We supply equipment to restaurants whose waiters lose much of the evening walking between kitchen and tables. We need a restaurant food delivery robot: a human-shaped waiter on wheels, with a head and two arms, that brings one tray to a table, where the guest lifts the dish off.

1. Volume: 120 a year. Works cost up to 4,000 euros each; tooling up to 40,000 euros in all.
2. Load: 5 kg on the move at 0.7 m/s, and 10 kg at rest. With 5 kg on the tray, a guest pressing 80 N down on its front edge must not lift any wheels.
3. Tray: at least 380 x 280 mm clear. Its rim is between table height (750 mm) and 1,000 mm.
4. Size: at most 700 mm wide and 1,600 mm tall. It turns round within 1.3 m.
5. Mass: at most 65 kg, so that two people can lift it over a doorstep.
6. Floors: dry door strips up to 5 mm, and ramps up to 1:12. On a level floor it stops within 0.3 m of the stop command. It stays put on a ramp without power.
7. It runs 12 hours per charge. It charges unattended or by a plug, even when flat or switched off.
8. Staff choose the table on the robot. They can stop it and push it away by hand, also when it is flat.
9. It finds its own way, notices people, feet and bags, and knows when the dish has been taken.
10. It is mainly glossy white and is wiped down daily. Spills must not reach the electrics.
11. One technician can change the battery or a drive on site without taking off the body.
12. We are a small metal and plastics shop. We cannot laminate glass fibre, and two fitters do all the assembly.

## Design

**A tray far ahead of the wheels**

The tray must reach the guest, so its middle lies 337 mm ahead of the drive axle and its front edge 504 mm. I budget 57 kg (559 N) for the robot, 5 kg of it ballast. The cases that size it are:
- 80 N on the tray's front edge with 5 kg aboard
- 10 kg at rest
- a 5 mm strip met squarely
- a 1:12 ramp

The brief allows 1,600 mm of height. I stop at 1,450 mm, because weight up there costs stability.

**Choices weighed**

| Question | Taken | Alternative | Why it loses |
|---|---|---|---|
| Wheels | Two sprung drives between four rigid casters | Unsprung drive axle | At a ramp's foot the drives hang 170 × 210 / 380 / 12 = 7.8 mm clear of the floor |
| | | Sprung casters | 1 mm of sink on one side and of rise on the other moves the head's top 7 mm |
| Arms | Fixed steel frames | Driven joints | Each shoulder would hold 98 N × 0.342 m / 2 = 17 Nm, for a dish the guest lifts anyway |
| Large shells | Rotationally moulded nylon | Injection moulding | Three large tools exceed the tooling money |
| | | Formed halves | Seams round the body collect dirt |
| | | Moulded polyethylene | It holds neither paint nor glue well |
| Guidance | Floor track and laser scanner | Track alone | It sees nobody |

Driving the two wheels against each other turns the robot about its middle. The fingertips sweep the largest circle, 1.14 m across.

**Grip from springs, stance from casters**

Each drive sits on a welded swing arm, pivoted 96 mm ahead of the axle. Six degrees give about 10 mm of wheel travel each way, which covers the 7.8 mm at a ramp's foot or crest.

The spring is compressed from 220 to 180 mm at 1.3 N/mm, so it gives 52 N. At the wheel that is 52 × 148 / 96 = 80 N. With the drive's own weight I expect 115 N a wheel, and the casters carry the rest. The pivot is only 35 mm high, so traction adds just 35/96 of itself to the wheel load.

After driving forward, the front casters touch the floor 170 mm ahead of the axle. The battery lies behind the axle to bring the centre of mass close to the axle line. Two ballast bars of 2.5 kg lie low on the bottom plate, 170 mm behind the axle, and the casters stand 430 mm apart. The rear casters then lift at (510 × 170 + 49 × 340 − 230 × 170 − 49 × 167) / 334 = 168 N on the middle of the tray's edge. Each carries 74 N beforehand, so at either end of the edge one lifts at 74 / (334/760 + 180/860) = 114 N. Without the bars, and with the casters 360 mm apart under a narrower base, one would lift at 47 / (334/760 + 180/720) = 68 N, which misses the 80 N.

**What each wheel must turn**

| Case | Force for both wheels | Torque per wheel | Available |
|---|---|---|---|
| 1:12 ramp with 5 kg, with rolling drag | 63 N | 2.4 Nm | 4 Nm rated |
| 5 mm strip, 230 N on the front casters | 133 N | 5.0 Nm | 8 Nm peak |

Dry grip at a friction of 0.6 is 230 × 0.6 / (1 − 0.6 × 0.365) = 177 N. A 150 mm wheel at 0.7 m/s turns at 89 rpm. Through 30:1 that is 2,670 rpm, within the 3,000 rpm of a 60 W motor. Right-angle gearheads let both motors stand between the wheels.

A keyed axle in two 6002 bearings carries the wheel, and an Oldham coupling keeps its load off the gearhead. The dished wheel puts the tyre's middle 1.5 mm inboard of the outer bearing's middle, so the axle hardly bends.

Spring-applied brakes of 0.1 Nm give 0.1 × 30 / 0.075 = 40 N a wheel.

**A tray that weighs its dish**

The tray only rests on four button load cells, one beside each arm post. Bolting it to the cells would pull on them whenever somebody lifts the tray. Four keepers with 1 mm of upward play take lifts past the cells, and the rear two also take side knocks. The carrier floats 2.5 mm each way on its posts, which takes up the error of two welded arms.

Each arm is a 25 × 2 mm tube. With 5 kg and 80 N on the edge, the moment where it leaves the shoulder is 49 × 0.335 + 80 × 0.50 = 56 Nm. If one arm took it all, 56,000 / 770 mm³ = 73 MPa, before about a seventh more for the arms and tray themselves; S235 yields at 235 MPa. A mast of four 20 mm square tubes leads this down to the decks, so the shells carry none of it.

**A skin that swells**

Nylon takes up water and may grow by 0.8 %, which is 4.6 mm from the torso's foot to its shoulders. The torso therefore has 10 mm holes for M4 screws and 76 mm holes round 66 mm flanges. There are 3.5 mm between shoulder and arm, and 8 mm under the head behind a sleeve. Dark panels lie on elastic beads. A rubber cove leads spills past the waist. Behind the vent slots in the back, a baffle catches splashes and leads them out through the lowest slots, while the air passes over its top.

**Pieces and processes at 120 a year**

| Family | Material | Process | What it asks of the shape |
|---|---|---|---|
| Base, torso, helmet | PA6 | Rotational moulding, routing, paint | Even walls of 3 to 4 mm, openings cut afterwards |
| Side covers, arm shells | ABS | Vacuum forming | Open halves with draft |
| Window, chest, belly; visor | Acrylic; polycarbonate | Vacuum forming | One pull direction |
| Hands, discs, collar, seats, vent baffle | PETG | Printing | No tools, free curves |
| Bottom plate, swing arms, caster and pivot brackets | S235 steel | Laser, brake, some welding | Flat patterns, tenons that locate |
| Mast, arm frames | S235 steel | Sawn or bent tube, welding | Flanges held in a jig |
| Ballast bars | S235 steel | Sawing 50 mm square bar, drilling, tapping | Plain lengths |
| Decks, tray carrier | 5052 aluminium | Laser | Flat |
| Axles; housings | C45 steel; 6061 aluminium | Turning | Bearing seats |
| Tray | Ash, plywood | Steam bending, routing | One strip round a floor |

The mass limit decides the decks. The second one weighs about 2.2 kg in aluminium against 6.5 kg in steel. Steel does more for the stance when it lies low behind the axle, as the ballast bars do.

**Supply, sensing and leads**

Bought parts include gearmotors, drivers, casters, computer, touch screen, sensors and a 25.6 V, 30 Ah battery. Both charging inputs, contacts under the base and a socket in its back, pass diodes and a 10 A fuse, and join on the battery's side of the breaker, so a switched-off robot still charges.

The stop button opens a contactor that cuts both drivers, and the brakes fall in. A second button lifts the brakes for pushing. With a flat battery, levers behind the side covers do it, and their switches keep the drives dead meanwhile.

The scanner looks through the front window. Four ultrasonic sensors and a ranger under the skirt watch for people, feet and bags. Heavy leads stay in the base, with slack loops to the swing arms. Thin ones rise inside the torso. The load cells plug into the belly.

**Assembly and service**

The bottom plate is the datum. Casters, ballast, decks, drives and mast go on it, then base shell, battery, torso, arms, tray and head. The battery slides out sideways after one cover and one clamp. A drive drops through the plate once its leads, pivot pin and spring-rod nut are off, but the robot must first be raised.

**Check**

| Target | Verdict |
|---|---|
| Cost and tooling | Not costed; moulded shells, laser-cut sheet, printed small parts and fixed arms serve it, but parts, hours and tools must be priced against both limits before release |
| 5 kg at 0.7 m/s, 10 kg at rest | To be tested; drive and arms hold by calculation |
| 80 N on the tray's edge | By calculation 114 N at the edge's ends and 168 N at its middle; to be tested, as a floor that isn't flat loads four rigid casters unequally; I have yet to work out how much unevenness the frame and tyres take up |
| Tray | Met: 460 × 322 mm inside, 391 mm between the screw washers; rim at 876 mm |
| Width, height, turning | Met: 690 mm over screw heads, 1,450 mm, 1.14 m |
| 65 kg | About 57 kg estimated, but the model's volumes and the bought parts' weights add up to about 62 kg, which leaves under 3 kg. Each wheel would then need 2.5 Nm on the ramp and 5.6 Nm at a strip, and the brakes would stop it in 0.21 m and have 59 N to hold, all within reach; to be weighed |
| Strips and ramps | To be tested; the nose clears a ramp's foot by only 2.5 mm, and if the casters' sink and the bracket's scatter add up to that, the track bracket must sit higher |
| Stop in 0.3 m | 0.19 m from 80 N on 62 kg, plus 0.07 m for each 0.1 s that contactor and brakes take to act. The heavier robot's 0.21 m leaves them 0.13 s, which their data must confirm; to be tested |
| Holding on a ramp | 80 N against 55 N with 10 kg; to be tested |
| 12 hours | 768 Wh / 60 W = 12.8 h with a new pack, but the 60 W is assumed, and a loss of just over 6 % of capacity misses the target. The draw has to be measured and the pack sized for its aged capacity; to be tested |
| Charging | By plug: met by the circuit. Unattended: to be tested, as the dock is still to be designed |
| Choosing a table, stopping, pushing | Met while there is charge; missed for staff without tools when flat, as each brake lever is behind a cover with four screws; pull cables must bring both levers to a handle outside, which latches in their place, since a cable can't push a latched lever back |
| Finding its way, noticing people and the taken dish | Missed for people at tray height, where no sensor looks; the rest to be tested |
| White, wiping and spills | White met; sealing to be tested, as the back has open vent slots, with only a baffle between them and the boards |
| Battery and drive service | Battery met; a drive to be tested, as one person must raise the robot about 180 mm; I supply the technician with a jack, and with a steady stand that leaves the plate's windows free |
| No laminating, two fitters | No laminating: met by the processes above. Two fitters: not shown; the hours per robot have to be added up for 120 a year, and assembly time to be tested |

Weak spots, of which I don't accept the second, nor the first before its push test:
- A sideways push at the shoulder tips it at about 559 × 215 / 1,021 = 118 N. It starts to lean at about 329 × 215 / 1,021 = 69 N, because the sprung drives carry the other 230 N of its weight. A base 620 mm wide without ballast would tip at 490 × 180 / 1,021 = 86 N. The 690 mm leave 10 mm for scatter and cost clearance to chairs, and a push test must show whether they are enough.
- There is no bumper, and no sensor at tray height, although the tray leads the base by about 200 mm. Rangers under the tray's front edge and sides must watch its whole width, and what it swings towards in a turn, and stop the robot; their number and reach have to be worked out.
- Wet strips exceed the grip and need a small ramp.
- Stopping down a 1:12 ramp from 0.7 m/s takes about 0.52 m, or 0.65 m if the robot weighs 62 kg, so tags in the track hold it to 0.45 m/s there, which gives 0.21 m, or 0.27 m at 62 kg.

The model that follows has neither the rangers at the tray nor the brake levers' pull cables and handle yet. I can't release it before it has them all. The jack and stand go out with the first delivery.

design.py (build123d, millimetres) builds the pieces and their assembly, and ends with product, the parts list, where each made piece names the folder of its shop programs. Part 1 of 4:

FILE: design.py
"""Tray-carrying waiter robot on two sprung drive wheels between four corner casters. The nose points to -y, its left is +x."""
import functools
import math

from build123d import *


# ---------------------------------------------------------------- the skin
SHELL, PANEL, BOND = 4, 2, 0.1  # moulded wall, formed panel, glue line
BEAD, HEAD_BEAD, LAP = 2, 1, 12  # elastic beads take up the free inside of the mouldings, and the swelling of their nylon
BALL_Z, BALL_R, BALL_HALF, BALL_CROWN, BALL_CORNER = 210, 303, 343, 2250, 170  # the base is a barrel about x
SKIRT_Z, BASE_EDGE = 60, 6
SIDE_X, SIDE_TILT = 245, 19  # the blue covers meet the base on two leaning planes
COVER_WALL, COVER_GAP = 3, 2.5  # the seam takes 1.5 of swelling and 1 of scatter
COVER_SCREWS = [(y, BALL_Z + z) for y in (-50, 50) for z in (-60, 60)]
MOUTH_HALF, MOUTH_TOP, MOUTH_R = 242, 390, 200  # the opening under the base and behind the covers
SHELL_SCREWS = [(x, y) for x in (-110, 110) for y in (-249, 249)]
SLOT_Z, SLOT_W, SLOT_H, SLOT_R = 321, 394, 58, 20
SONAR_X, SONAR_D, SONAR_L, SONAR_TILT = 88, 16, 22, 22  # its seat tilts each sonar down from the barrel's normal until it is level
SONAR_SEAT_D, SONAR_HOLE = 25, 25.2
CHARGER_D, CHARGER_HOLE = 16, 16.2  # socket for a hand-held charger, at the back
WAIST_Z, WAIST_W, WAIST_D, WAIST_Y = 440, 367, 346, -9  # the torso stands in this hole of the base
WAIST_R, WAIST_FRONT_R, WAIST_CROWN = 70, 76, 5  # its corners and its bowed front follow the torso
SEAL_W, SEAL_RISE = 15, 10  # a white cove strip of this section closes the gap between them
SEAL_PRESS = 1.5  # it is bonded this much lower than it would lie, so that its lip presses on the base
TORSO_BACK, TORSO_HALF, TORSO_FLARE, TORSO_CROWN = 160, 162, 1.8, 5
TORSO_EDGE, RIM_EDGE = (68, 62, 50), 46  # how far the round flanks reach in x, y and z, and in y at the fuller corners of the rim
TORSO_SIDE = [(-179, 400), (-177, 522), (-172, 640), (-167, 760), (-161, 880), (-152, 950), (-143, 1005), (-135, 1042), (-120, 1066), (-90, 1083),
              (-45, 1098), (10, 1110), (70, 1119), (112, 1125), (132, 1131), (147, 1134), (157, 1128), (TORSO_BACK, 1114)]  # y, z from the belly over the top, to the raised rim behind the neck
BAND_HALF, BAND_Z, BAND_R, BAND_REAR, BAND_REAR_R, BAND_SEAM = 102, 639, 18, 126, 8, 923
CHEST_PULL = 28  # the band's panels leave their tools this far forward of upright
HATCH_W, HATCH_Z, HATCH_H, HATCH_R = 140, 818, 256, 12  # service opening in the back
BACK_W, BACK_H, BACK_T = 176, 312, 3
SERVICE_W, SERVICE_Z, SERVICE_H, SERVICE_LAP = 184, 556, 130, 13  # a lower opening, right behind the boards
SERVICE_SCREWS = [(x, SERVICE_Z + z) for x in (-70, 70) for z in (-71, 71)]
BAFFLE = (80, 42, 50, 14)  # half width, reach below and above the middle of the vent slots, depth
FLOAT_HOLE, FLOAT_WASHER = 10, (16, 4.3, 2)  # the torso finds its own height on the deck before its screws are tightened
SWELL_DROP = 2  # its upper holes are drilled this far low, since they rise by up to 4.6 as the nylon swells
TRAY_SOCKET, TRAY_SOCKET_D, TRAY_SOCKET_HOLE = 0.25, 8, 8.2  # its place along the torso's profile, just under the tray
SCREEN_Z, SCREEN_W, SCREEN_H, SCREEN_HOLES = 793, 104, 164, (116, 176)
BUTTON_X, BUTTON_Z, BUTTON_HOLE = {"stop": -44, "release": 0, "power": 44}, 917, 22.3
NECK_Y, NECK_R, NECK_HOLE, NECK_Z, NECK_GAP = 37, 42, 44, 1181, 8  # the gap under the head takes 5.4 of swelling and the height of the moulded torso
NECK_PLAY, SLEEVE_WALL, SLEEVE_H = 2.5, 1.5, 10  # a sleeve under the jaw laps over that gap
HEAD = [(1103, 6, -20, -12, -3, 2), (1111, 30, -64, -4, 28, 1.6), (1128, 55, -87, 0, 55, 1.5), (1160, 82, -106, 0, 84, 1.5), (1182, 101, -118, 1, 103, 1.6), (1203, 117, -128, 2, 119, 1.8), (1222, 129, -135, 2, 130, 2),
        (1245, 136, -137, 2, 137, 2), (1298, 139, -138, 2, 141, 2), (1340, 136, -136, 2, 137, 2), (1375, 122, -121, 2, 124, 2), (1404, 100, -99, 3, 103, 2),
        (1427, 73, -71, 3, 77, 2), (1442, 43, -40, 3, 46, 2), (1449, 17, -14, 3, 20, 2), (1450, 6, -3, 3, 9, 2)]  # z, half width, front, widest, back, 2 round to 1 pointed
HEAD_WALL, JAW_Y, JAW_ANGLE, JAW_R, JAW_T = 3, -46, 41, 10, 2  # from JAW_Y the jaw drops to the chin
VISOR_TOP, VISOR_LOW, VISOR_END, VISOR_RISE, VISOR_CORNER, VISOR_LAP, VISOR_T = 1339, 1244, -70, 19, 13, 8, 1.5  # its lower edge rises in degrees
EAR_Y, EAR_Z, EAR_D, EAR_CAP_D, EAR_X, EAR_SCREW = 5, 1292, 92, 38, 124, 27
EYE_Y, EYE_Z, EYE_X = -92, 1298, (-66, -46, 46, 66)
SHOULDER = Vector(217, 5, 1021)
SHOULDER_BALL, SHOULDER_HOLE, DISC_X, DISC_EDGE, STEP_R = 39, 76, 173, 1, 42
DISC = [(56, 1), (60, 0.95), (63.5, 0.75), (65.5, 0.45), (67.5, 0.17), (71, 0)]  # radius, and share of the height over the flank: round at its face, blended at its foot
SHOULDER_GAP = 3.5  # from disc to arm: 1.3 of swelling, and 1.7 of scatter and paint
UPPER_L, UPPER_R, UPPER_ANGLE, LIMB_WALL, SEAM = 246, 34, 28, 2.5, 0.16  # the last is the glue line between two half shells
ELBOW_R, ELBOW_HALF, ELBOW_CAP = 50, 34, 44
FORE_L, FORE_TOE, FORE_R = 290, 5, [(0, 32), (115, 27.5), (330, 22)]
ELBOW_RIB, WRIST_RIB, HAND_SPIGOT = 65, 240, (40, 8)  # where the forearm's ribs begin; the hand's spigot in its end
PALM = [(0, 46, 46, 0), (25, 52, 46, 2), (50, 66, 39, 10), (75, 77, 29, 18), (96, 78, 22, 17)]  # along, wide, thick, raised
FINGER_D, FINGERS = 17, [(-27, 54), (-9, 59), (9, 58), (27, 52)]  # across, height of the tip
TRAY_Y, TRAY_W, TRAY_D, TRAY_R, TRAY_Z, TRAY_TOP = -337, 472, 334, 56, 842, 876
TRAY_T, TRAY_REBATE, TRAY_LIP, GRIP_L, GRIP_H, GRIP_Z = 6, 4, 3, 86, 13, 861
TRAY_SCREWS = [(x, -212) for x in (203, -203)]  # their heads stand in the rear corners of the tray
NOSE_Z, NOSE_HALF, NOSE_REAR, NOSE_SIDE, NOSE_TIP = 14, 71, -226, -288, -308  # the track sensor's bracket

# ---------------------------------------------------------------- chassis and drives
PLATE_T, PLATE_W, PLATE_D, PLATE_R = 5, 666, 516, 190
PLATE_Z = SKIRT_Z - PLATE_T
DECK_T, DECK2_T, PILLAR_L, PILLAR_AF, STUD_L = 3, 5, 186, 16, 20  # the second deck takes the springs and their bump stops
DECK2_Z = SKIRT_Z + PILLAR_L + DECK2_T  # top faces
DECK3_Z = DECK2_Z + PILLAR_L + DECK_T
PILLARS = [(x, y) for x in (-90, 90) for y in (-70, 70)]
BALLAST_X, BALLAST_Y, BALLAST_SIDE, BALLAST_L, BALLAST_SCREW = 103, 170, 50, 130, 45  # square bars under the battery, beside its stand
BALLAST_SCREWS = [(k * BALLAST_X, BALLAST_Y + j * BALLAST_SCREW) for k in (-1, 1) for j in (-1, 1)]
WHEEL_D, WHEEL_W, TRACK, RATIO = 150, 40, 380, 30
AXLE_Z = WHEEL_D / 2
PIVOT_Y, PIVOT_Z, SWING = -96, 35, 6  # 6 degrees lift the wheel by 10 mm; the pivot lies low, so that traction hardly jacks the body
ARM_T, ARM_IN, ARM_OUT, ARM_TOP = 4, 108, 160, 132
ARM_X = (ARM_IN + ARM_OUT) / 2
TENONS, TENON_L = (-34, 6), 20
SEAT_Z, SEAT_W = 66, 36  # the spring's seat, between the tails of the cheeks
ARM_CHEEK = [(-50, 140), (-50, 100), (-68, 47), (-108, 47), (-108, 23), (-68, 23), (-38, 38), (38, 38), (76, 52), (76, 76), (52, 76), (42, 104), (22, 116), (22, 140)]
LUG_IN, LUG_OUT, PIN_D, BUSH_D = 102.5, 165.5, 10, 12  # 0.5 of play beside each bush
PIVOT_SCREWS = [(ARM_X + x, PIVOT_Y + y) for x in (-11, 11) for y in (-11, 11)]
GEAR_PILOT, GEAR_PCD, GEAR_SQUARE, MOTOR_X, MOTOR_Z = 50, 70, 60, 42, 113  # 60 mm gearhead flange, four M5
MOTOR_L, BRAKE_L, ENCODER_L, LEVER_L, LEVER_Y = 70, 26, 17, 58, 16
LEVER_SOCKET = Vector(46, LEVER_Y, 15)  # on the switch that opens while a brake is lifted by hand
HOUSING_D, HOUSING_L, HOUSING_SPIGOT, HOUSING_PILOT, HOUSING_FLANGE, HOUSING_PCD = 42, 36, 40, 3.5, (66, 6), 54
BEARING_BORE, BEARING_D, BEARING_W = 15, 32, 9  # 6002
HOUSING_SEAT, AXLE_SEAT, AXLE_RELIEF = BEARING_D + 0.02, BEARING_BORE + 0.01, 14.6  # H7 with retaining compound, and k6: only the turning rings are pressed
AXLE_X, AXLE_IN, AXLE_COLLAR, AXLE_OUT, KEY_W, KEY_L = ARM_OUT + HOUSING_L, -59, 3, 22, 5, 12
KEY_X = (126, 146, 209)  # gearhead, coupling and wheel
COUPLING_X, COUPLING_L, COUPLING_D = 118, 34, 34  # takes up the offset between the two cheeks of a welded arm
SPRING_Y, SPRING_D, SPRING_WIRE, SPRING_COILS, SPRING_FREE = 52, 30, 2.8, 24, 220  # 1.3 N/mm: with the drive's own weight 115 N on each wheel, and the rest on the casters
SPRING_L = DECK2_Z - DECK2_T - SEAT_Z
ROD_D, ROD_END, ROD_THREAD, BUFFER_T = 18, 21, 20, 10
CASTER_X, CASTER_Y, CASTER_D, CASTER_H, CASTER_TRAIL, CASTER_STEM = 215, 190, 75, 100, 20, (10, 20)  # rigid, with a short trail, as far out as they can swivel under the skin
CASTERS = {"front left": (1, -1), "front right": (-1, -1), "rear left": (1, 1), "rear right": (-1, 1)}
HAT_T, HAT_HALF, HAT_FOOT, HAT_W, HAT_TURN = 4, 57, 83, 44, 22
HAT_SCREWS = [(x, y) for x in (-75, 75) for y in (-12, 12)]
BATTERY, BATTERY_Y, BATTERY_Z, BOX_T = (256, 128, 118), 155, 122, 1.5
BOX_PLAY, BOX_WALL, BOX_EAR, PAD, PAD_FITTED = 2, 44, 83, (50, 60, 6), 4  # play beside the pack, and foam at its ends, take up its tolerance and swelling
BATTERY_SOCKET = Vector(BATTERY[0] / 2 + 6, 106, 205)  # on its end, behind the left cover
BOX_HALF, BENCH_HALF, BENCH_FOOT, BENCH_W = BATTERY[0] / 2 + PAD_FITTED, 52, 74, 100
BOX_SCREWS = [(x, BATTERY_Y + y) for x in (-66, 66) for y in (-35, 35)]
HOLD_Z, HOLD_Y, HOLD_H, PAD_Z = 152, 76, 28, 200
CONTACT_X, CONTACT_Y, CONTACT_BLOCK, CONTACT_T, CONTACT_SCREW, BLOCK_SCREW = 28, 190, (20, 100, 12), 2, 31, 44
SHOE_HALF, SHOE_DROP = 14, 6  # the dock's contact rides up a 45 degree ramp on to this face, clear of the screws
GUARD_T, GUARD_X, GUARD_W, GUARD_TOP, GUARD_FOOT = 2, BALL_HALF - COVER_WALL - 10, 140, 290, 303
GUARD_SCREWS = [(k * 313, y) for k in (-1, 1) for y in (-50, 50)]
LAMP_X, LAMP_LEAD = 285, -80
PLATE_LEAD_D, PLATE_LEADS = 12, [(k * x, y) for x, y in ((CONTACT_X, CONTACT_Y), (LAMP_X, LAMP_LEAD)) for k in (1, -1)]
NOSE_T, NOSE_SCREW, NOSE_HOLE_Y, GUIDE_Y, GUIDE_SCREW, GUIDE_WINDOW = 3, (83, -238), -180, -262, 54, (46, -276)
TOE_SCREW = 17
SCANNER_Y, SCANNER_Z, SCANNER_SCREWS, STAND_T = -180, 306, [(-20, -16), (20, -16), (0, 24)], 2  # its beam passes over the sonars
STAND_SCREWS = [(x, SCANNER_Y + y) for x in (-56, 56) for y in (-22, 22)]
DRIVER_X, DRIVER_Y, DRIVER_PITCH = 152, -110, 112
RAIL_X, RAIL_Y, RAIL_L, RAIL_SCREW = 70, 150, 220, 102  # 35 mm top-hat rail, with the breaker right behind the left cover
BREAKER_X, CHARGE_FUSE_X, DIODE_X, FUSE_X, BUS_X, CONTACTOR_X, BAR_X = 148, 129, 104, 79, 47, 1, 10
DECK2_SCREWS = [*STAND_SCREWS, *[(k * DRIVER_X, DRIVER_Y + j * DRIVER_PITCH / 2) for k in (-1, 1) for j in (-1, 1)], *[(RAIL_X + k * RAIL_SCREW, RAIL_Y) for k in (-1, 1)]]
GROMMET_D, DECK2_GROMMETS = 28, [(150, -12), (-150, -12), (0, 58), (60, -112), (176, BATTERY_SOCKET.Y)]
DECK3_GROMMETS = [(130, 112), (-130, 112), (-66, 112), (130, -45), (-130, -45)]

# ---------------------------------------------------------------- mast and arm frames
FOOT_T, FOOT_W, FOOT_D = 5, 210, 172
MAST_Z = DECK3_Z + FOOT_T
UPRIGHT, UPRIGHT_WALL, UPRIGHTS = 20, 1.5, [(x, y) for x in (-60, 60) for y in (-45, 55)]
BEAM_D, BEAM_WALL, BEAM_HALF, TOP_T = 32, 2, 146, 4
TOP_Z, TOP_W, NECK_LEAD_D = SHOULDER.Z - BEAM_D / 2, 150, 22
TAB_T, TAB_H, TAB_HALF, TAB_L, TAB_HOLES = 4, 46, 74, 108, (50, 10)
TAB_Y, TAB_Z = TORSO_BACK - SHELL, (662, 974)
LAMP_TAB_Y, BELLY_Z = -146, 684
FLANGE_D, FLANGE_PCD, FLANGE_T, ARM_FLANGE_T, FLANGE_BORE, DOWEL_D, DOWEL_TIGHT, DOWEL_SLIP = 66, 50, 8, 6, 16, 5, 4.98, 5.1
STUB_X, STUB_PAST, STUB_WALL, STUB_HOLE = BEAM_HALF + FLANGE_T + ARM_FLANGE_T, 18, 3, 25.2
TUBE_D, TUBE_WALL, TUBE_BEND, TUBE_START, TUBE_END = 25, 2, 50, 5, 318
POSTS, POST_D, POST_HEAD, POST_TAP, WRIST_SCREW, TUBE_PILOT = (128, 268), 10, (18, 4), 9, 13, 3.3
CARRIER_T, CARRIER_HOLE = 3, 9  # the carrier floats by 2.5 each way on the posts of the two welded arms
CELL_D, CELL_T, CELL_BUTTON, CELL_SCREW, CELL_HEAD = 24, 6, 12, 9, 6.7  # 100 kg each: that takes 660 N on a corner of the tray, and the robot tips long before
CARRIER_Z = TRAY_Z - CELL_T - CARRIER_T
CELLS = [(k * x, y) for x, y in ((180, -214), (190, -408)) for k in (1, -1)]  # the tray only lies on them, and each stands beside a post
ANCHORS = [(x, -402) for x in (145, -145)]  # two pins under its screws and these two anchors keep it on the carrier, and lead lifts and side loads past the cells
TRAY_PLAY, TRAY_PIN_D, TRAY_HOLE, TRAY_WASHER, TRAY_SEAL_T = 1, 7.1, 8, (15, 4.3, 1), 1.5
TRAY_PIN_L = CARRIER_T + CELL_T + TRAY_T + TRAY_PLAY
ANCHOR_D, ANCHOR_T, ANCHOR_COLLAR, ANCHOR_L = 38, 1.2, 6, CELL_T + CARRIER_T + TRAY_PLAY
SUMMER, SUMMER_AT = (44, 26, 12), (70, -213)
CLAMP_Z, CLAMP_H, CLAMP_HALF, CLAMP_BAR, CLAMP_R, CLAMP_SCREW, CLAMP_BOLT, SLIT = NECK_Z + JAW_T, 22, 35, 12, 24, 27, 31, 3
POST_TOP = CLAMP_Z + 16
CLAMP_SCREWS = [(CLAMP_R - CLAMP_BAR / 2, NECK_Y + j * CLAMP_SCREW) for j in (-1, 1)]
EYE_BRACKET_T, EYE_BRACKET_HALF, EYE_LIFT, EYE_FOOT = 2, 46, 6, [(-25, -22), (25, -22)]
HELMET_SCREWS, LUG_X, LUG_H = [(k * 88, y) for k in (1, -1) for y in (-12, 16)], 80, 12
COMPUTER_SCREWS = [(x, y) for x in (-30, 30) for y in (-77, 77)]

# ---------------------------------------------------------------- boards: size, mounting holes, and where each plug sits
BOARD_T, BOARD_LIFT = 1.6, 5
RACK_Y, RACK_Z, RACK, RACK_NOTCH = UPRIGHTS[1][1] + UPRIGHT / 2, 553, (190, 168, 3), (96, 22)  # the panel on which both large boards face the service opening
RACK_SCREWS = [(x, RACK_Z + z) for x, _ in UPRIGHTS[1::2] for z in (-75, 75)]
MAIN_Z, MAIN_SIZE, MAIN_HOLES = 587, (180, 64), [(x, y) for x in (-85, 0, 85) for y in (-27, 27)]
MAIN_PLUGS = {"left drive": (71, 26), "track": (57, 26), "dock": (41, 26), "computer": (18, 26), "head": (-14, 26), "power": (-30, 25), "stop": (-44.5, 26),
              "contactor": (-59, 26), "right drive": (-71, 26), "left front sonar": (70, -26), "left rear sonar": (55, -26), "left lamp": (42, -26), "load cell": (22, -26),
              "toe": (-11, -26), "belly": (-24, -26), "right lamp": (-42, -26), "right rear sonar": (-55, -26), "right front sonar": (-70, -26),
              "left lever": (83, -8), "right lever": (-83, -8)}
POWER_Z, POWER_SIZE, POWER_HOLES = 522, (150, 58), [(x, y) for x in (-70, 0, 70) for y in (-24, 24)]
POWER_PLUGS = {"battery": (-66, 0), "buttons": (-46, 22), "brakes": (-46, -22), "main": (66, -10), "computer": (66, 10)}
EYE_SIZE, EYE_HOLES = (152, 34), [(-38, -9), (38, -9)]
EYE_PLUGS = {"in": (0, 10), "left ear": (52, 10), "right ear": (-52, 10), "left speaker": (26, 10), "right speaker": (-26, 10)}
EAR_BOARD_D, EAR_BOARD_BORE, EAR_PLUG = 84, 36, (0, -35)
BELLY_SIZE, BELLY_PLUG, BELLY_LIFT = (120, 44), (0, 14), 4
BELLY_HOLE_Y = TAB_Z[0] + TAB_HOLES[1] - BELLY_Z

X, Y, Z = Vector(1, 0, 0), Vector(0, 1, 0), Vector(0, 0, 1)
SIDES = (1, -1)  # left, right
CUT = Mode.SUBTRACT
UP = (Align.CENTER, Align.CENTER, Align.MIN)


def sind(a):
    return math.sin(math.radians(a))


def cosd(a):
    return math.cos(math.radians(a))


def tand(a):
    return math.tan(math.radians(a))


def circle_of(d, count, start=0):
    return [(d / 2 * cosd(start + 360 * k / count), d / 2 * sind(start + 360 * k / count)) for k in range(count)]


def at(point, way=Z):
    """A place whose z axis points along way."""
    return Plane(point, z_dir=way).location


# ---------------------------------------------------------------- features
def rod(start, way, d, length, mode=Mode.ADD):
    add(Solid.make_cylinder(d / 2, length, Plane(start, z_dir=way)), mode=mode)


def bore(starts, way, d, depth):
    add([Solid.make_cylinder(d / 2, depth, Plane(s, z_dir=way)) for s in starts], mode=CUT)


def block(xs, ys, zs, mode=Mode.ADD):
    low = [min(v) for v in (xs, ys, zs)]
    add(Solid.make_box(*(max(v) - min(v) for v in (xs, ys, zs)), Plane(low)), mode=mode)


def outline(points, radius=0, plane=Plane.XY):
    """A closed polygon with round corners."""
    with BuildSketch(plane) as s:
        with BuildLine():
            Polyline(*points, close=True)
        make_face()
        if radius:
            fillet(s.vertices(), radius)
    return s.sketch


def turn(profile, mode=Mode.ADD):
    """Revolves radius, height pairs about z."""
    revolve(outline(profile, plane=Plane.XZ), Axis.Z, mode=mode)


def strip(path, thickness, plane=Plane.XZ, radius=None):
    """The section of a sheet bent along this middle line; its inner radius is one thickness unless given."""
    with BuildSketch(plane) as s:
        with BuildLine():
            FilletPolyline(*path, radius=(radius or thickness) + thickness / 2)
        trace(line_width=thickness)
    return s.sketch


def hat(half, foot, low, high, t):
    """Middle line of a top-hat section: half and foot are outer half widths, low and high its under and upper face."""
    right = [(half - t / 2, high - t / 2), (half - t / 2, low + t / 2), (foot, low + t / 2)]
    return [(-x, z) for x, z in right[::-1]] + right


def mirrored(part, plane):
    with BuildPart() as p:
        add(part)
        mirror(about=plane, mode=Mode.REPLACE)
    return p.part


# ---------------------------------------------------------------- bodies of the skin
@functools.cache
def ball(wall=0):
    """The base's barrel, or what lies a wall inside it."""
    crown_arc = math.degrees(math.asin((BALL_HALF - BALL_CORNER) / (BALL_CROWN - BALL_CORNER)))
    with BuildPart() as p:
        with BuildSketch(Plane((0, 0, BALL_Z), x_dir=X, z_dir=Y)):
            with BuildLine():
                crown = CenterArc((0, BALL_R - BALL_CROWN), BALL_CROWN - wall, 90 - crown_arc, 2 * crown_arc)
                right = JernArc(crown @ 0, -(crown % 0), BALL_CORNER - wall, crown_arc - 90)
                left = JernArc(crown @ 1, crown % 1, BALL_CORNER - wall, 90 - crown_arc)
                Polyline(right @ 1, (BALL_HALF - wall, 0), (wall - BALL_HALF, 0), left @ 1)
            make_face()
        revolve(axis=Axis((0, 0, BALL_Z), X))
    return p.part


def side_plane(k):
    """Where a blue cover meets the base: z points outward, y up the slope."""
    return Plane((k * SIDE_X, 0, BALL_Z), x_dir=(0, k, 0), z_dir=(k * cosd(SIDE_TILT), 0, -sind(SIDE_TILT)))


def sonar_seat(k, j, wall=0):
    """The point of the barrel, and its normal, for the sonar on side k, at the front (j = -1) or the rear."""
    lean = math.degrees(math.asin(SONAR_X / BALL_CROWN))
    r = BALL_R - BALL_CROWN * (1 - cosd(lean))
    radial = Vector(0, j * math.sqrt(r ** 2 - (SLOT_Z - BALL_Z) ** 2), SLOT_Z - BALL_Z).normalized()
    normal = radial * cosd(lean) + X * k * sind(lean)
    return Vector(k * SONAR_X, 0, BALL_Z) + radial * r - normal * wall, normal


SONAR_FACE = Plane((0, -2.5, 5.4), x_dir=X, z_dir=(0, -sind(SONAR_TILT), cosd(SONAR_TILT)))  # on its seat


def seat_plane(k, j):
    """A sonar's seat, on the window or on the back of the base: y points up the barrel."""
    point, normal = sonar_seat(k, j, (SHELL + BEAD) * (j < 0) - BOND)
    return Plane(point, x_dir=Z.cross(normal), z_dir=normal)


def sonar_plane(k, j):
    return Plane(seat_plane(k, j).location * SONAR_FACE.location)


@functools.cache
def base_body(wall=0):
    with BuildPart() as p:
        add(ball(wall))
        split(bisect_by=Plane.XY.offset(SKIRT_Z + wall))
        for k in SIDES:
            split(bisect_by=side_plane(k).offset(-wall), keep=Keep.BOTTOM)
        fillet([e for f in p.faces().filter_by(GeomType.PLANE) for e in f.edges()], BASE_EDGE - wall)
    return p.part


@functools.cache
def torso_profile():
    points = [(0, y, z) for y, z in TORSO_SIDE]
    front = Edge.make_spline(points, tangents=[Vector(points[1]) - Vector(points[0]), -Z])
    return Wire([front, Edge.make_line(points[-1], (0, TORSO_BACK, TORSO_SIDE[0][1]))])


def torso_point(along, across, wall=0):
    """A point of the torso, along its side profile (0 to 1) and across it (to 1 the front, to 2 the round flank), a wall under the skin."""
    def skin(s, t):
        p, flank = torso_profile() @ min(max(s, 0), 1), 90 * max(abs(t) - 1, 0)
        flat, inset, low = 1 - TORSO_EDGE[0] / TORSO_HALF, 1 - cosd(flank), TORSO_SIDE[0][1]
        share = flat * min(abs(t), 1) + (1 - flat) * sind(flank)
        height = (p.Z - low) / (TORSO_SIDE[-1][1] - low)
        reach = TORSO_EDGE[1] + (RIM_EDGE - TORSO_EDGE[1]) * height ** 8 * max(p.Y / TORSO_BACK, 0) ** 2
        y = p.Y * (1 - inset * reach / TORSO_BACK) + TORSO_CROWN * share ** 2 * (TORSO_BACK - p.Y) / (2 * TORSO_BACK)
        z = p.Z - inset * TORSO_EDGE[2] * height
        return Vector(math.copysign(share, t) * (TORSO_HALF + (SHOULDER.Z - z) * tand(TORSO_FLARE)), y, z)
    if abs(across) == 2:
        normal = Vector(math.copysign(cosd(TORSO_FLARE), across), 0, sind(TORSO_FLARE))
    else:
        normal = (skin(along, across + 0.001) - skin(along, across - 0.001)).cross(skin(along + 0.0001, across) - skin(along - 0.0001, across)).normalized()
    return skin(along, across) - normal * wall


@functools.cache
def torso(wall=0):
    """The torso, lofted from flank to flank, or what lies a wall inside it."""
    along = [v / 1000 for v in (0, 60, 120, 180, 240, 290, 330, 355, 370, 380, 390, 400, 415, 435, 460, 485, 510, 530, 542, 550, 557, 564, 571, 578, 585, 593, 605, 625, 660, 720, 800, 900, 1000)]
    half = [0.25, 0.5, 0.7, 0.82, 0.91, 0.97, 1.03, 1.1, 1.2, 1.32, 1.45, 1.6, 1.75, 1.88, 2]
    sections = []
    for across in [-t for t in half[::-1]] + [0] + half:
        points = [torso_point(s, across, wall) for s in along]
        sections.append(Wire([Edge.make_spline(points, parameters=along), Edge.make_line(points[-1], points[0])]))
    return Solid.make_loft(sections)


def even(rows, count):
    """Rows at even steps, on curves that pass through the given ones without overshooting."""
    steps = [math.hypot(b[0] - a[0], max(abs(v - u) for u, v in zip(a[1:], b[1:]))) for a, b in zip(rows, rows[1:])]
    rates = [[(v - u) / h for u, v in zip(a, b)] for a, b, h in zip(rows, rows[1:], steps)]
    slopes = [rates[0], *([2 * p * q / (p + q) if p * q > 0 else 0 for p, q in zip(a, b)] for a, b in zip(rates, rates[1:])), rates[-1]]
    out = []
    for i in range(count):
        s, k = i * sum(steps) / (count - 1), 0
        while k < len(steps) - 1 and s > steps[k]:
            s, k = s - steps[k], k + 1
        t, h = s / steps[k], steps[k]
        out.append([(1 + 2 * t) * (1 - t) ** 2 * a + t * (1 - t) ** 2 * h * p + t * t * (3 - 2 * t) * b + t * t * (t - 1) * h * q
                    for a, b, p, q in zip(rows[k], rows[k + 1], slopes[k], slopes[k + 1])])
    return out


def head_point(row, a):
    """On a level section, round behind and drawn to a ridge in front; a is 0 at the back."""
    z, half, front, widest, back, n = row
    s, c = sind(a), cosd(a)
    ridge = n - 1 + (2 - n) * (1 - math.hypot(s, 0.12 * c)) / 0.88
    return Vector(half * s, widest + c * (back - widest if c >= 0 else (widest - front) * ridge), z)


@functools.cache
def head(wall=0):
    """The head before its jaw is cut, or what lies a wall inside it."""
    rows, sections = even(HEAD, 301), []
    for i in range(0, 301, 10):
        points = []
        for a in range(0, 360, 15):
            if i in (0, 300):
                normal = Z if i else -Z
            else:
                normal = (head_point(rows[i + 1], a) - head_point(rows[i - 1], a)).cross(head_point(rows[i], a + 7) - head_point(rows[i], a - 7)).normalized()
            points.append(head_point(rows[i], a) - normal * wall)
        sections.append(Wire([Edge.make_spline(points, periodic=True, parameters=list(range(25)))]))
    return Solid.make_loft(sections)


# ---------------------------------------------------------------- where the limbs lie
DOWN_ARM = Vector(0, -sind(UPPER_ANGLE), -cosd(UPPER_ANGLE))


def upper_plane(k):
    """At the shoulder: x down the upper arm, z outward."""
    return Plane((k * SHOULDER.X, SHOULDER.Y, SHOULDER.Z), x_dir=DOWN_ARM, z_dir=X * k)


def fore_plane(k):
    """At the elbow: x along the level forearm, z the elbow's axis."""
    along = Vector(-k * sind(FORE_TOE), -cosd(FORE_TOE), 0)
    return Plane(upper_plane(k).origin + DOWN_ARM * UPPER_L, x_dir=along, z_dir=DOWN_ARM.cross(along))


def hand_plane(k):
    return Plane(fore_plane(k).from_local_coords((FORE_L, 0, 0)), x_dir=fore_plane(k).x_dir, z_dir=Z)


def on_forearm(k, along, z):
    p = fore_plane(k).from_local_coords((along, 0, 0))
    return Vector(p.X, p.Y, z)


def flange_place(k, x):
    """On the shoulder's axis, x from the middle, turned with the upper arm."""
    return upper_plane(k).offset(x - SHOULDER.X).location


def on_axle(k, x):
    """On the drive axle, x from the middle: z points outward, x up."""
    return Plane((k * x, 0, AXLE_Z), x_dir=Z, z_dir=X * k).location


def ear_place(k, x):
    return Plane((k * x, EAR_Y, EAR_Z), x_dir=Y * k, z_dir=X * k).location


def hat_place(k, j):
    """Under a caster's axis: x along its bracket, which is turned to follow the corner of the base."""
    return Location((k * CASTER_X, j * CASTER_Y, 0), (0, 0, -k * j * HAT_TURN))


def hat_screws():
    return [tuple((hat_place(*corner) * Pos(x, y)).position)[:2] for corner in CASTERS.values() for x, y in HAT_SCREWS]


def rack_place(z, lift=0):
    """On the board panel's front face, or behind it: y points down."""
    return Plane((0, RACK_Y + lift, z), x_dir=X, z_dir=Y).location


def tray_socket():
    """On the belly inset's outer face: z points outward."""
    face = torso_point(TRAY_SOCKET, 0, SHELL + BEAD)
    return Plane(face, x_dir=X, z_dir=torso_point(TRAY_SOCKET, 0) - face)


def seat_height(y, under, angle):
    """Height of the spring's seat at y when the arm is turned by angle."""
    return PIVOT_Z + (SEAT_Z - under - PIVOT_Z) / cosd(angle) + (y - PIVOT_Y) * tand(angle)


ELBOW_BEND = DOWN_ARM.get_angle(fore_plane(1).x_dir)
ELBOW_Z = fore_plane(1).origin.Z
UP_ARM = Vector(-cosd(ELBOW_BEND), sind(ELBOW_BEND), 0)  # from the elbow to the shoulder, seen from the forearm
BUMP_Z = round(seat_height(SPRING_Y + ROD_D / 2, 0, SWING), 1)
DROOP_Z = round(seat_height(SPRING_Y + ROD_D / 2, ARM_T, -SWING), 1)


# ---------------------------------------------------------------- shells
def waist_hole(z=WAIST_Z - 20, inset=0):
    half, front, back = WAIST_W / 2 - inset, WAIST_Y - WAIST_D / 2 + inset, WAIST_Y + WAIST_D / 2 - inset
    with BuildSketch(Plane.XY.offset(z)) as s:
        with BuildLine():
            bow = ThreePointArc((-half, front + WAIST_CROWN), (0, front), (half, front + WAIST_CROWN))
            Polyline(bow @ 1, (half, back), (-half, back), bow @ 0)
        make_face()
        fillet(s.vertices().group_by(Axis.Y)[0], WAIST_FRONT_R - inset)
        fillet(s.vertices().group_by(Axis.Y)[-1], WAIST_R - inset)
    return s.sketch


def slot_hole():
    with BuildSketch(Plane.XZ.offset(BALL_R / 2)) as s:
        with Locations((0, SLOT_Z)):
            RectangleRounded(SLOT_W, SLOT_H, SLOT_R)
    return s.sketch


def side_mouth():
    with BuildSketch(Plane.YZ) as s:
        with Locations((0, MOUTH_TOP - 300)):
            RectangleRounded(2 * MOUTH_HALF, 600, MOUTH_R)
    return s.sketch


def make_base_shell():
    with BuildPart() as p:
        add(base_body())
        add(base_body(SHELL), mode=CUT)
        extrude(waist_hole(), 120, mode=CUT)
        extrude(slot_hole(), BALL_R, mode=CUT)
        extrude(side_mouth(), BALL_HALF, both=True, mode=CUT)  # the sides are open inside a flange, and so is the floor
        bore([(x, y, SKIRT_Z) for x, y in SHELL_SCREWS], Z, 5, SHELL + 1)
        bore([(0, BALL_R, BALL_Z)], -Y, CHARGER_HOLE, 2 * SHELL)
        for k in SIDES:  # rear sonars
            point, normal = sonar_seat(k, 1, 10)
            bore([point], normal, SONAR_HOLE, 20)
    return p.part


def hit(body, point, way):
    """The nearest place where a line through this point meets the body's skin."""
    return min((p for p, _ in body.find_intersection_points(Axis(point, way))), key=lambda p: (p - point).length)


def make_waist_seal():
    """A strip of one section, bonded round the torso and to itself at the back: its lip flexes to the slope of the base and leads spills past the waist hole."""
    hole, press, sections = waist_hole().wire(), Z * SEAL_PRESS, []
    on_ball = lambda point: hit(ball(), Vector(point.X, point.Y, BALL_Z + BALL_R), Z)
    for n in range(64):
        edge, out = hole @ (n / 64), (hole % (n / 64)).cross(Z)
        root = on_ball(edge)
        slope = (on_ball(edge + out * SEAL_W / 2) - root).normalized()
        corner = hit(torso(), root, slope)
        heel, lip = hit(torso(), corner - press, out), on_ball(corner + slope * SEAL_W)
        top = hit(torso(), heel + Z * SEAL_RISE, out)
        sections.append((top, (top + lip) * 0.4 + corner * 0.2, lip, lip - press, root - press, heel))
    rims = [Edge.make_spline(list(points), periodic=True, parameters=list(range(len(points) + 1))) for points in zip(*sections)]
    return Solid(Shell([Face.make_surface_from_curves(a, b) for a, b in zip(rims, rims[1:] + rims[:1])]))


def make_sonar_seat():
    """A wedge that holds a sonar level in the leaning skin."""
    r = SONAR_SEAT_D / 2
    with BuildPart() as p:
        rod(SONAR_FACE.origin, -SONAR_FACE.z_dir, SONAR_D + 5, 12)
        split(bisect_by=Plane.XY)
        turn([(0, -5), (r, -5), (r, 0), (r + 1.5, 0), (r + 1.5, 1.2), (0, 1.2)])
        bore([SONAR_FACE.origin], -SONAR_FACE.z_dir, SONAR_D + 2 * BOND, SONAR_L)
    return p.part


def cover_skirt():
    """The lower edge of a cover, seen square to its rim: arcs through the points where the barrel is just above the skirt."""
    points = []
    for x in (185, 235, 275, 310, 330, 339):
        r = BALL_R - BALL_CORNER - 7 + math.sqrt(BALL_CORNER ** 2 - (x - BALL_HALF + BALL_CORNER) ** 2)
        v = side_plane(1).to_local_coords(Vector(x, math.sqrt(r ** 2 - (BALL_Z - SKIRT_Z - 2) ** 2), SKIRT_Z + 2))
        points.append((round(v.X, 1), round(v.Y, 1)))
    points = points[:-1] + [points[-1], (0, points[-1][1] + 0.6)]
    points += [(-u, v) for u, v in points[-2::-1]]
    with BuildLine() as edge:
        for k in range(0, len(points) - 2, 2):
            ThreePointArc(*points[k:k + 3])
    return edge.wire()


COVER_OUT = Vector(0, sind(SIDE_TILT), cosd(SIDE_TILT))


def cover_holes():
    return [side_plane(1).to_local_coords(Vector(BALL_HALF, y, z)) for y, z in COVER_SCREWS]


def make_side_cover():
    """Built on the leaning plane: z points outward."""
    seen = side_plane(1).to_local_coords
    with BuildPart() as p:
        add(seen(ball()))
        add(seen(ball(COVER_WALL)), mode=CUT)
        split(bisect_by=Plane.XY.offset(COVER_GAP))
        with BuildSketch():
            with BuildLine():
                edge = cover_skirt()
                add(edge)
                Polyline(edge @ 0, ((edge @ 0).X, -400), ((edge @ 1).X, -400), edge @ 1)
            make_face()
        extrude(amount=200, both=True, mode=CUT)
        bore(cover_holes(), -COVER_OUT, 4.5, 20)
    return p.part


def window_layer(outer, inner):
    """What lies between two depths under the barrel, behind the slot and its edges."""
    with BuildPart() as p:
        add(ball(outer))
        add(ball(inner), mode=CUT)
        block((-SLOT_W / 2 - LAP, SLOT_W / 2 + LAP), (-400, 0), (SLOT_Z - SLOT_H / 2 - LAP, SLOT_Z + SLOT_H / 2 + LAP), Mode.INTERSECT)
    return p.part


def make_scanner_window():
    with BuildPart() as p:
        add(window_layer(SHELL + BEAD, SHELL + BEAD + PANEL))
        for k in SIDES:
            point, normal = sonar_seat(k, -1, 15)
            bore([point], normal, SONAR_HOLE, 20)
    return p.part


def make_window_bead():
    with BuildPart() as p:
        add(window_layer(SHELL, SHELL + BEAD))
        extrude(slot_hole(), BALL_R, mode=CUT)
    return p.part


def band_front():
    with BuildSketch(Plane.XZ.offset(60)) as s:
        with Locations((0, BAND_Z + 300)):
            RectangleRounded(2 * BAND_HALF, 600, BAND_R)
    return s.sketch


def band_top():
    with BuildSketch(Plane.XY.offset(SHOULDER.Z)) as s:
        with Locations((0, BAND_REAR - 200)):
            RectangleRounded(2 * BAND_HALF, 400, BAND_REAR_R)
    return s.sketch


def hatch_holes():
    with BuildSketch(Plane.XZ.offset(-TORSO_BACK)) as s:
        for z, width, height in ((HATCH_Z, HATCH_W, HATCH_H), (SERVICE_Z, SERVICE_W, SERVICE_H)):
            with Locations((0, z)):
                RectangleRounded(width, height, HATCH_R)
    return s.sketch


def back_screws(inner):
    """x, z of the four screws of the back cover (inner), or of the torso."""
    return [(k * TAB_HOLES[0], z + way * TAB_HOLES[1] * (1 if inner else -1.5)) for k in SIDES for z, way in zip(TAB_Z, (1, -1))]


def float_holes():
    """x, z of the torso's holes round those eight screws."""
    return [(x, z - SWELL_DROP * (z > HATCH_Z)) for inner in (True, False) for x, z in back_screws(inner)]


def make_torso_shell():
    with BuildPart() as p:
        add(torso())
        split(bisect_by=Plane.XY.offset(WAIST_Z))
        add(torso(SHELL), mode=CUT)
        extrude(band_front(), 200, mode=CUT)
        extrude(band_top(), 200, mode=CUT)
        extrude(hatch_holes(), 10, both=True, mode=CUT)
        bore([(x, TORSO_BACK - 10, z) for x, z in SERVICE_SCREWS], Y, 5, 20)
        bore([(-200, SHOULDER.Y, SHOULDER.Z - SWELL_DROP)], X, SHOULDER_HOLE, 400)
        bore([(x, TORSO_BACK - 10, z) for x, z in float_holes()], Y, FLOAT_HOLE, 20)
    return p.part


@functools.cache
def band_layer(outer, inner):
    """The black band lies behind the torso's white edges: what is there between two depths under the skin."""
    with BuildPart() as p:
        add(torso(outer))
        block((-BAND_HALF - LAP, BAND_HALF + LAP), (-200, 200), (BAND_Z - 50, 1200), Mode.INTERSECT)
        add(torso(inner), mode=CUT)
        split(bisect_by=band_cut(BAND_REAR + 8, 1124), keep=Keep.BOTTOM)
        block((-200, 200), (BAND_REAR, 200), (0, 1108), CUT)
        split(bisect_by=band_cut(-168, BAND_Z - LAP))
    return p.part


def band_cut(y, z):
    """The band's two panels are trimmed along the way they leave their tools: the normal points up the band."""
    return Plane((0, y, z), z_dir=(0, cosd(CHEST_PULL), sind(CHEST_PULL)))


def make_chest_panel():
    with BuildPart() as p:
        add(band_layer(SHELL + BEAD, SHELL + BEAD + PANEL))
        split(bisect_by=band_cut(-150, BAND_SEAM).offset(0.3))
        bore([(0, NECK_Y, SHOULDER.Z)], Z, NECK_HOLE, 200)
    return p.part


def make_belly_inset():
    socket = tray_socket()
    with BuildPart() as p:
        add(band_layer(SHELL + BEAD, SHELL + BEAD + PANEL))
        split(bisect_by=band_cut(-150, BAND_SEAM), keep=Keep.BOTTOM)
        bore([socket.origin + socket.z_dir], -socket.z_dir, TRAY_SOCKET_HOLE, 2 * PANEL)
    return p.part


def make_band_bead():
    with BuildPart() as p:
        add(band_layer(SHELL, SHELL + BEAD))
        extrude(band_front(), 200, mode=CUT)
        extrude(band_top(), 200, mode=CUT)
    return p.part


def make_back_cover():
    with BuildPart() as p:
        with BuildSketch():
            RectangleRounded(BACK_W, BACK_H, 14)
            with Locations((0, SCREEN_Z - HATCH_Z)):
                RectangleRounded(SCREEN_W + 1, SCREEN_H + 1, 3, mode=CUT)
                with GridLocations(*SCREEN_HOLES, 2, 2):
                    Circle(3.4 / 2, mode=CUT)
            with Locations(*[(x, BUTTON_Z - HATCH_Z) for x in BUTTON_X.values()]):
                Circle(BUTTON_HOLE / 2, mode=CUT)
            with Locations(*[(x, z - HATCH_Z) for x, z in back_screws(True)]):
                Circle(4.5 / 2, mode=CUT)
        extrude(amount=BACK_T)
    return p.part


def make_vent_baffle():
    """A pocket behind the vent slots, open at its top for the air: splashes run down its sloping floor and out of the lowest slots"""
    half, low, high, deep = BAFFLE
    with BuildPart() as p:
        block((-half, half), (-low, high), (-deep, 0))
        extrude(outline([(-38, 1), (-33, 2 - deep), (high + 1, 2 - deep), (high + 1, 1)], plane=Plane.YZ), half - 3, both=True, mode=CUT)
    return p.part


def make_service_cover():
    """Air that enters under the base leaves by its slots"""
    with BuildPart() as p:
        with BuildSketch():
            RectangleRounded(SERVICE_W + 2 * SERVICE_LAP, SERVICE_H + 2 * SERVICE_LAP, 14)
            round_holes((4.5, [(x, z - SERVICE_Z) for x, z in SERVICE_SCREWS]))
            with GridLocations(68, 14, 2, 6):
                SlotOverall(54, 4, mode=CUT)
        extrude(amount=BACK_T)
    return p.part


@functools.cache
def make_left_shoulder_disc():
    def rim(radius, x_over):
        feet = [hit(torso(-DISC_EDGE), Vector(DISC_X, SHOULDER.Y + y, SHOULDER.Z + z), X) for y, z in circle_of(2 * radius, 24, -90)]
        return Edge.make_spline([(x_over(foot.X), foot.Y, foot.Z) for foot in feet], periodic=True, parameters=list(range(len(feet) + 1)))

    rims = [rim(radius, lambda x: x + share * (DISC_X - x)) for radius, share in DISC]
    root = rim(DISC[0][0], lambda x: DISC_X - 45)
    with BuildPart() as p:
        add(Solid(Shell([Face(Wire([rims[0]])), *Shell.make_loft([Wire([r]) for r in rims]).faces(), Face.make_surface_from_curves(rims[-1], root), Face(Wire([root]))])))
        add(torso(-BOND), mode=CUT)
        bore([(0, SHOULDER.Y, SHOULDER.Z - SWELL_DROP)], X, SHOULDER_HOLE, 200)
    return p.part


def make_right_shoulder_disc():
    return mirrored(make_left_shoulder_disc(), Plane.YZ)


def make_neck_collar():
    top = NECK_Z - NECK_GAP
    with BuildPart() as p:
        rod((0, NECK_Y, top), -Z, 2 * NECK_R, 95)
        rod((0, NECK_Y, 1080), Z, 2 * NECK_R + 6, 41)  # a low step at its foot
        fillet(p.edges().filter_by(GeomType.CIRCLE).group_by(Axis.Z)[1].sort_by(SortBy.RADIUS)[-1], 2.5)
        add(torso(SHELL + BEAD - 2 * BOND), mode=CUT)
        for start, depth in ((top, 5), (top - 8, 100)):  # a web between them closes it round the neck post
            bore([(0, NECK_Y, start)], -Z, 2 * NECK_R - 6, depth)
        bore([(0, NECK_Y, top)], -Z, BEAM_D + 2 * NECK_PLAY, 10)
    return p.part


def make_neck_sleeve():
    """Bonded under the jaw plate; the collar rises inside it as the torso swells"""
    inner = 2 * (NECK_R + NECK_PLAY)
    return ring(inner + 2 * SLEEVE_WALL, inner, SLEEVE_H)


def jaw_line(above):
    """Side view of the underside of the head, a distance above the jaw plate's lower face: from the back to past the chin."""
    y, z = JAW_Y - above * tand(JAW_ANGLE / 2), NECK_Z + above
    return [(140, z), (y, z), (y - 80, z - 80 * tand(JAW_ANGLE))]


def jaw_cut():
    line = jaw_line(JAW_T + BOND)
    return outline([*line, (line[-1][0], 1050), (line[0][0], 1050)], JAW_R + JAW_T + BOND, Plane.YZ)


def visor_cut():
    return outline([(VISOR_END, VISOR_LOW), (VISOR_END, VISOR_TOP), (VISOR_END - 110, VISOR_TOP), (VISOR_END - 110, VISOR_LOW - 110 * tand(VISOR_RISE))], VISOR_CORNER, Plane.YZ)


KEY_HOLE, KEY_HOLE_D = Vector(-CLAMP_BOLT, NECK_Y + CLAMP_R, CLAMP_Z + CLAMP_H / 2), 10


def make_helmet():
    with BuildPart() as p:
        add(head())
        add(head(HEAD_WALL), mode=CUT)
        extrude(jaw_cut(), 200, both=True, mode=CUT)
        extrude(visor_cut(), 200, both=True, mode=CUT)
        bore([(-200, EAR_Y, EAR_Z)], X, EAR_D, 400)
        bore([KEY_HOLE], Y, KEY_HOLE_D, 100)  # for the screw that clamps the head
    return p.part


def visor_layer(outer, inner):
    """What lies between two depths under the head's skin, behind the visor's window and its edges."""
    with BuildPart() as p:
        add(head(outer))
        block((-200, 200), (-200, VISOR_END + VISOR_LAP), (VISOR_LOW - 32, VISOR_TOP + VISOR_LAP), Mode.INTERSECT)
        add(head(inner), mode=CUT)
    return p.part


def make_visor():
    """Thin enough to be sprung in through its window, behind whose edges it is bonded."""
    return visor_layer(HEAD_WALL + HEAD_BEAD, HEAD_WALL + HEAD_BEAD + VISOR_T)


def make_visor_bead():
    with BuildPart() as p:
        add(visor_layer(HEAD_WALL, HEAD_WALL + HEAD_BEAD))
        extrude(visor_cut(), 200, both=True, mode=CUT)
    return p.part


def make_jaw_plate():
    """Closes the helmet from below and carries the head"""
    setback = JAW_R * tand(JAW_ANGLE / 2)
    slope = Vector(0, -cosd(JAW_ANGLE), -sind(JAW_ANGLE))
    corner = Vector(0, JAW_Y, NECK_Z)
    with BuildPart() as p:
        extrude(strip(jaw_line(JAW_T / 2), JAW_T, Plane.YZ, JAW_R), 80, both=True)
        for way in (Y, slope):
            split(bisect_by=Plane(corner + way * setback, z_dir=way), keep=Keep.BOTTOM)
        for way, up in ((Y, Z), (slope, slope.cross(X))):  # the flats on both sides of the bend end at the skin
            flat = section(head(), Plane(corner, z_dir=up), mode=Mode.PRIVATE)
            extrude(split(flat, Plane(corner + way * setback, z_dir=way), mode=Mode.PRIVATE), JAW_T, dir=up)
        for d, centres in ((BEAM_D + 2, [(0, NECK_Y)]), (5.5, CLAMP_SCREWS), (4.5, EYE_FOOT + HELMET_SCREWS)):
            bore([(x, y, NECK_Z) for x, y in centres], Z, d, JAW_T)
    return p.part


def lug_room(depth):
    with BuildPart() as p:
        add(head(depth))
        block((LUG_X, 150), (HELMET_SCREWS[0][1] - 10, HELMET_SCREWS[1][1] + 10), (CLAMP_Z, CLAMP_Z + LUG_H), Mode.INTERSECT)
    return p.part


@functools.cache
def make_left_helmet_lug():
    """Bedded inside the helmet, for the screws of the jaw plate; a spare jaw plate holds both lugs while they cure"""
    with BuildPart() as p:
        add(lug_room(HEAD_WALL + HEAD_BEAD))
        bore([(x, y, CLAMP_Z) for x, y in HELMET_SCREWS[:2]], Z, 5, LUG_H)
    return p.part


def make_right_helmet_lug():
    return mirrored(make_left_helmet_lug(), Plane.YZ)


@functools.cache
def make_left_lug_bed():
    with BuildPart() as p:
        add(lug_room(HEAD_WALL))
        add(head(HEAD_WALL + HEAD_BEAD), mode=CUT)
    return p.part


def make_right_lug_bed():
    return mirrored(make_left_lug_bed(), Plane.YZ)


def make_eye_bracket():
    t, y = EYE_BRACKET_T, EYE_Y + EYE_LIFT + EYE_BRACKET_T / 2
    with BuildPart() as p:
        extrude(strip([(-10, CLAMP_Z + t / 2), (-38, CLAMP_Z + t / 2), (y, EYE_Z - 32), (y, EYE_Z)], t, Plane.YZ), EYE_BRACKET_HALF, both=True)
        bore([(u, v, CLAMP_Z) for u, v in EYE_FOOT], Z, 5.4, t)
        bore([(u, y - t, EYE_Z + v) for u, v in EYE_HOLES], Y, 4.2, 2 * t)
    return p.part

EAR_T, EAR_R, EAR_CAP_T, EAR_BORE, EAR_TAP, EAR_GRILLE = 17, EAR_D / 2 - BOND, 2, 32, 8, [(0, 0), *circle_of(12, 6), *circle_of(24, 12)]
EAR_FACE = [(EAR_CAP_D / 2 + 8, EAR_T), (EAR_R - 4, EAR_T - 1.5), (EAR_R, EAR_T - 4)]
EAR_BACK = [(EAR_R, 3), (EAR_R - 0.5, 2.5), (EAR_SCREW + 4, 2.5), (EAR_SCREW + 4, 0)]  # the step clears the lamps
EAR_INSIDE = [(EAR_CAP_D / 2 + BOND, EAR_T), (EAR_CAP_D / 2 + BOND, EAR_T - EAR_CAP_T), (EAR_BORE / 2, EAR_T - EAR_CAP_T), (EAR_BORE / 2, 0)]


def make_ear_ring():
    with BuildPart() as p:
        turn(EAR_FACE + EAR_BACK + EAR_INSIDE[::-1])
        for k in SIDES:
            tapped(3, 0.5, EAR_TAP, 0, 1, k * EAR_SCREW)
    return p.part


def make_ear_cap():
    with BuildPart() as p:
        with BuildSketch():
            Circle(EAR_CAP_D / 2)
            with Locations(*EAR_GRILLE):  # sound holes
                Circle(1.25, mode=CUT)
        extrude(amount=EAR_CAP_T)
    return p.part


STEP_Z, RIB_T, RIBS, RIB_SCREW, RIB_SEAT = DISC_X + SHOULDER_GAP - SHOULDER.X, 10, (65, UPPER_L - 75), 19, 16
DRIVER_HOLES = [(8, Vector(x, 0, k * RIB_SCREW)) for x in RIBS for k in SIDES]  # diameter, start
ELBOW_NOTCH = [(2 * ELBOW_R + 2, Vector(UPPER_L, 0, -UPPER_R - 16), Z)]  # diameter, start, way


@functools.cache
def upper_arm_body(wall=0):
    """Round the shoulder, x down the arm and z outward, on into the torso and the elbow; or what lies a wall inside."""
    with BuildSketch(Plane.XZ) as step:
        right = [(STEP_R, STEP_Z - 30), (STEP_R, STEP_Z + 12), (SHOULDER_BALL - 8, STEP_Z + 13), (SHOULDER_BALL - 8, -10)]
        Polygon(*[(-r, z) for r, z in right[::-1]], *right, align=None)
        fillet([v for v in step.vertices() if abs(v.Y - right[1][1]) < 0.001], 6)
        if wall:
            offset(amount=-wall, kind=Kind.INTERSECTION)
        split(bisect_by=Plane.YZ)
    with BuildPart() as p:
        revolve(step.sketch, Axis.Z)
        Sphere(SHOULDER_BALL - wall, rotation=(0, 90, 90))
        rod((0, 0, 0), X, 2 * (UPPER_R - wall), UPPER_L)
    return p.part


@functools.cache
def make_upper_arm_shell_a():
    with BuildPart() as p:
        add(upper_arm_body())
        add(upper_arm_body(LIMB_WALL), mode=CUT)
        block((-100, UPPER_L - 41), (SEAM / 2, 100), (STEP_Z, 100), Mode.INTERSECT)
        for d, start, way in ELBOW_NOTCH:
            bore([start], way, d, 100)
    return p.part


def make_upper_arm_shell_b():
    return mirrored(make_upper_arm_shell_a(), Plane.XZ)


@functools.cache
def make_upper_arm_cover_a():
    """The rear half, with holes for the screws of its ribs; both halves come off to reach the shoulder screws"""
    with BuildPart() as p:
        add(make_upper_arm_shell_a())
        for d, start in DRIVER_HOLES:
            bore([start], Y, d, UPPER_R)
    return p.part


def make_upper_arm_cover_b():
    return mirrored(make_upper_arm_cover_a(), Plane.XZ)


def rib(hole):
    """Half of a clamp round the arm's tube, bonded into a shell"""
    with BuildPart() as p:
        add(ring(2 * (UPPER_R - LIMB_WALL - BOND), TUBE_D, RIB_T))
        split(bisect_by=Plane.ZX.offset(0.5))
        bore([(k * RIB_SCREW, 0, RIB_T / 2) for k in SIDES], Y, hole, UPPER_R)
    return p.part


def make_front_rib():
    return rib(4)


def make_rear_rib():
    with BuildPart() as p:
        add(rib(4.5))
        for k in SIDES:  # seats for the screws' heads
            block((k * (RIB_SCREW - 4), k * UPPER_R), (RIB_SEAT, UPPER_R), (0, RIB_T), CUT)
    return p.part


@functools.cache
def forearm_body(wall=0):
    """The elbow's barrel about z and the forearm along x, on past the wrist; or what lies a wall inside them."""
    half = [(ELBOW_R - 24, ELBOW_CAP), (ELBOW_R - 2, ELBOW_HALF + 1)]
    with BuildSketch(Plane.XZ) as barrel:
        right = [*half, (ELBOW_R, 0), *[(r, -z) for r, z in half[::-1]]]
        Polygon(*[(-r, z) for r, z in right], *right[::-1], align=None)
        for z, radius in ((ELBOW_CAP, 40), (ELBOW_HALF + 1, 7)):
            fillet([v for v in barrel.vertices() if abs(abs(v.Y) - z) < 0.001], radius)
        if wall:
            offset(amount=-wall)
        split(bisect_by=Plane.YZ)
    with BuildPart() as p:
        revolve(barrel.sketch, Axis.Z)
        revolve(outline([(0, 0), *[(x, r - wall) for x, r in FORE_R], (FORE_R[-1][0], 0)]), Axis.X)
    return p.part


FOREARM_HOLES = [(TUBE_D + 2 * BOND, Vector(), UP_ARM), *[(POST_HEAD[0] + 4, X * x, Y) for x in POSTS]]  # diameter, start, way


@functools.cache
def make_forearm_shell_a():
    with BuildPart() as p:
        add(forearm_body())
        add(forearm_body(LIMB_WALL), mode=CUT)
        block((-100, FORE_L - BOND), (-100, 100), (SEAM / 2, 100), Mode.INTERSECT)
        for d, start, way in FOREARM_HOLES:
            bore([start], way, d, 60)
    return p.part


def make_forearm_shell_b():
    return mirrored(make_forearm_shell_a(), Plane.XY)


def forearm_rib(start):
    """Half of a bulkhead, bonded into a forearm shell and on to the arm's tube"""
    end = start + RIB_T
    (x0, r0), (x1, r1) = next(pair for pair in zip(FORE_R, FORE_R[1:]) if end <= pair[1][0])
    skin = r0 + (r1 - r0) * (end - x0) / (x1 - x0)
    with BuildPart() as p:
        add(ring(round(2 * (skin - LIMB_WALL - BOND), 1), TUBE_D + 2 * BOND, RIB_T))
        split(bisect_by=Plane.ZX.offset(0.5))
    return p.part


def make_elbow_rib():
    return forearm_rib(ELBOW_RIB)


def make_wrist_rib():
    return forearm_rib(WRIST_RIB)


def digit(joints, d):
    """A finger with one knuckle and a round tip."""
    with BuildPart() as p:
        with BuildLine() as bone:
            FilletPolyline(*joints, radius=d)
        with BuildSketch(Plane(bone.line @ 0, z_dir=bone.line % 0)):
            Circle(d / 2)
        sweep(path=bone.line)
        fillet(p.faces().filter_by(GeomType.PLANE).sort_by_distance(joints[-1])[0].edges(), 0.45 * d)
    return p.part
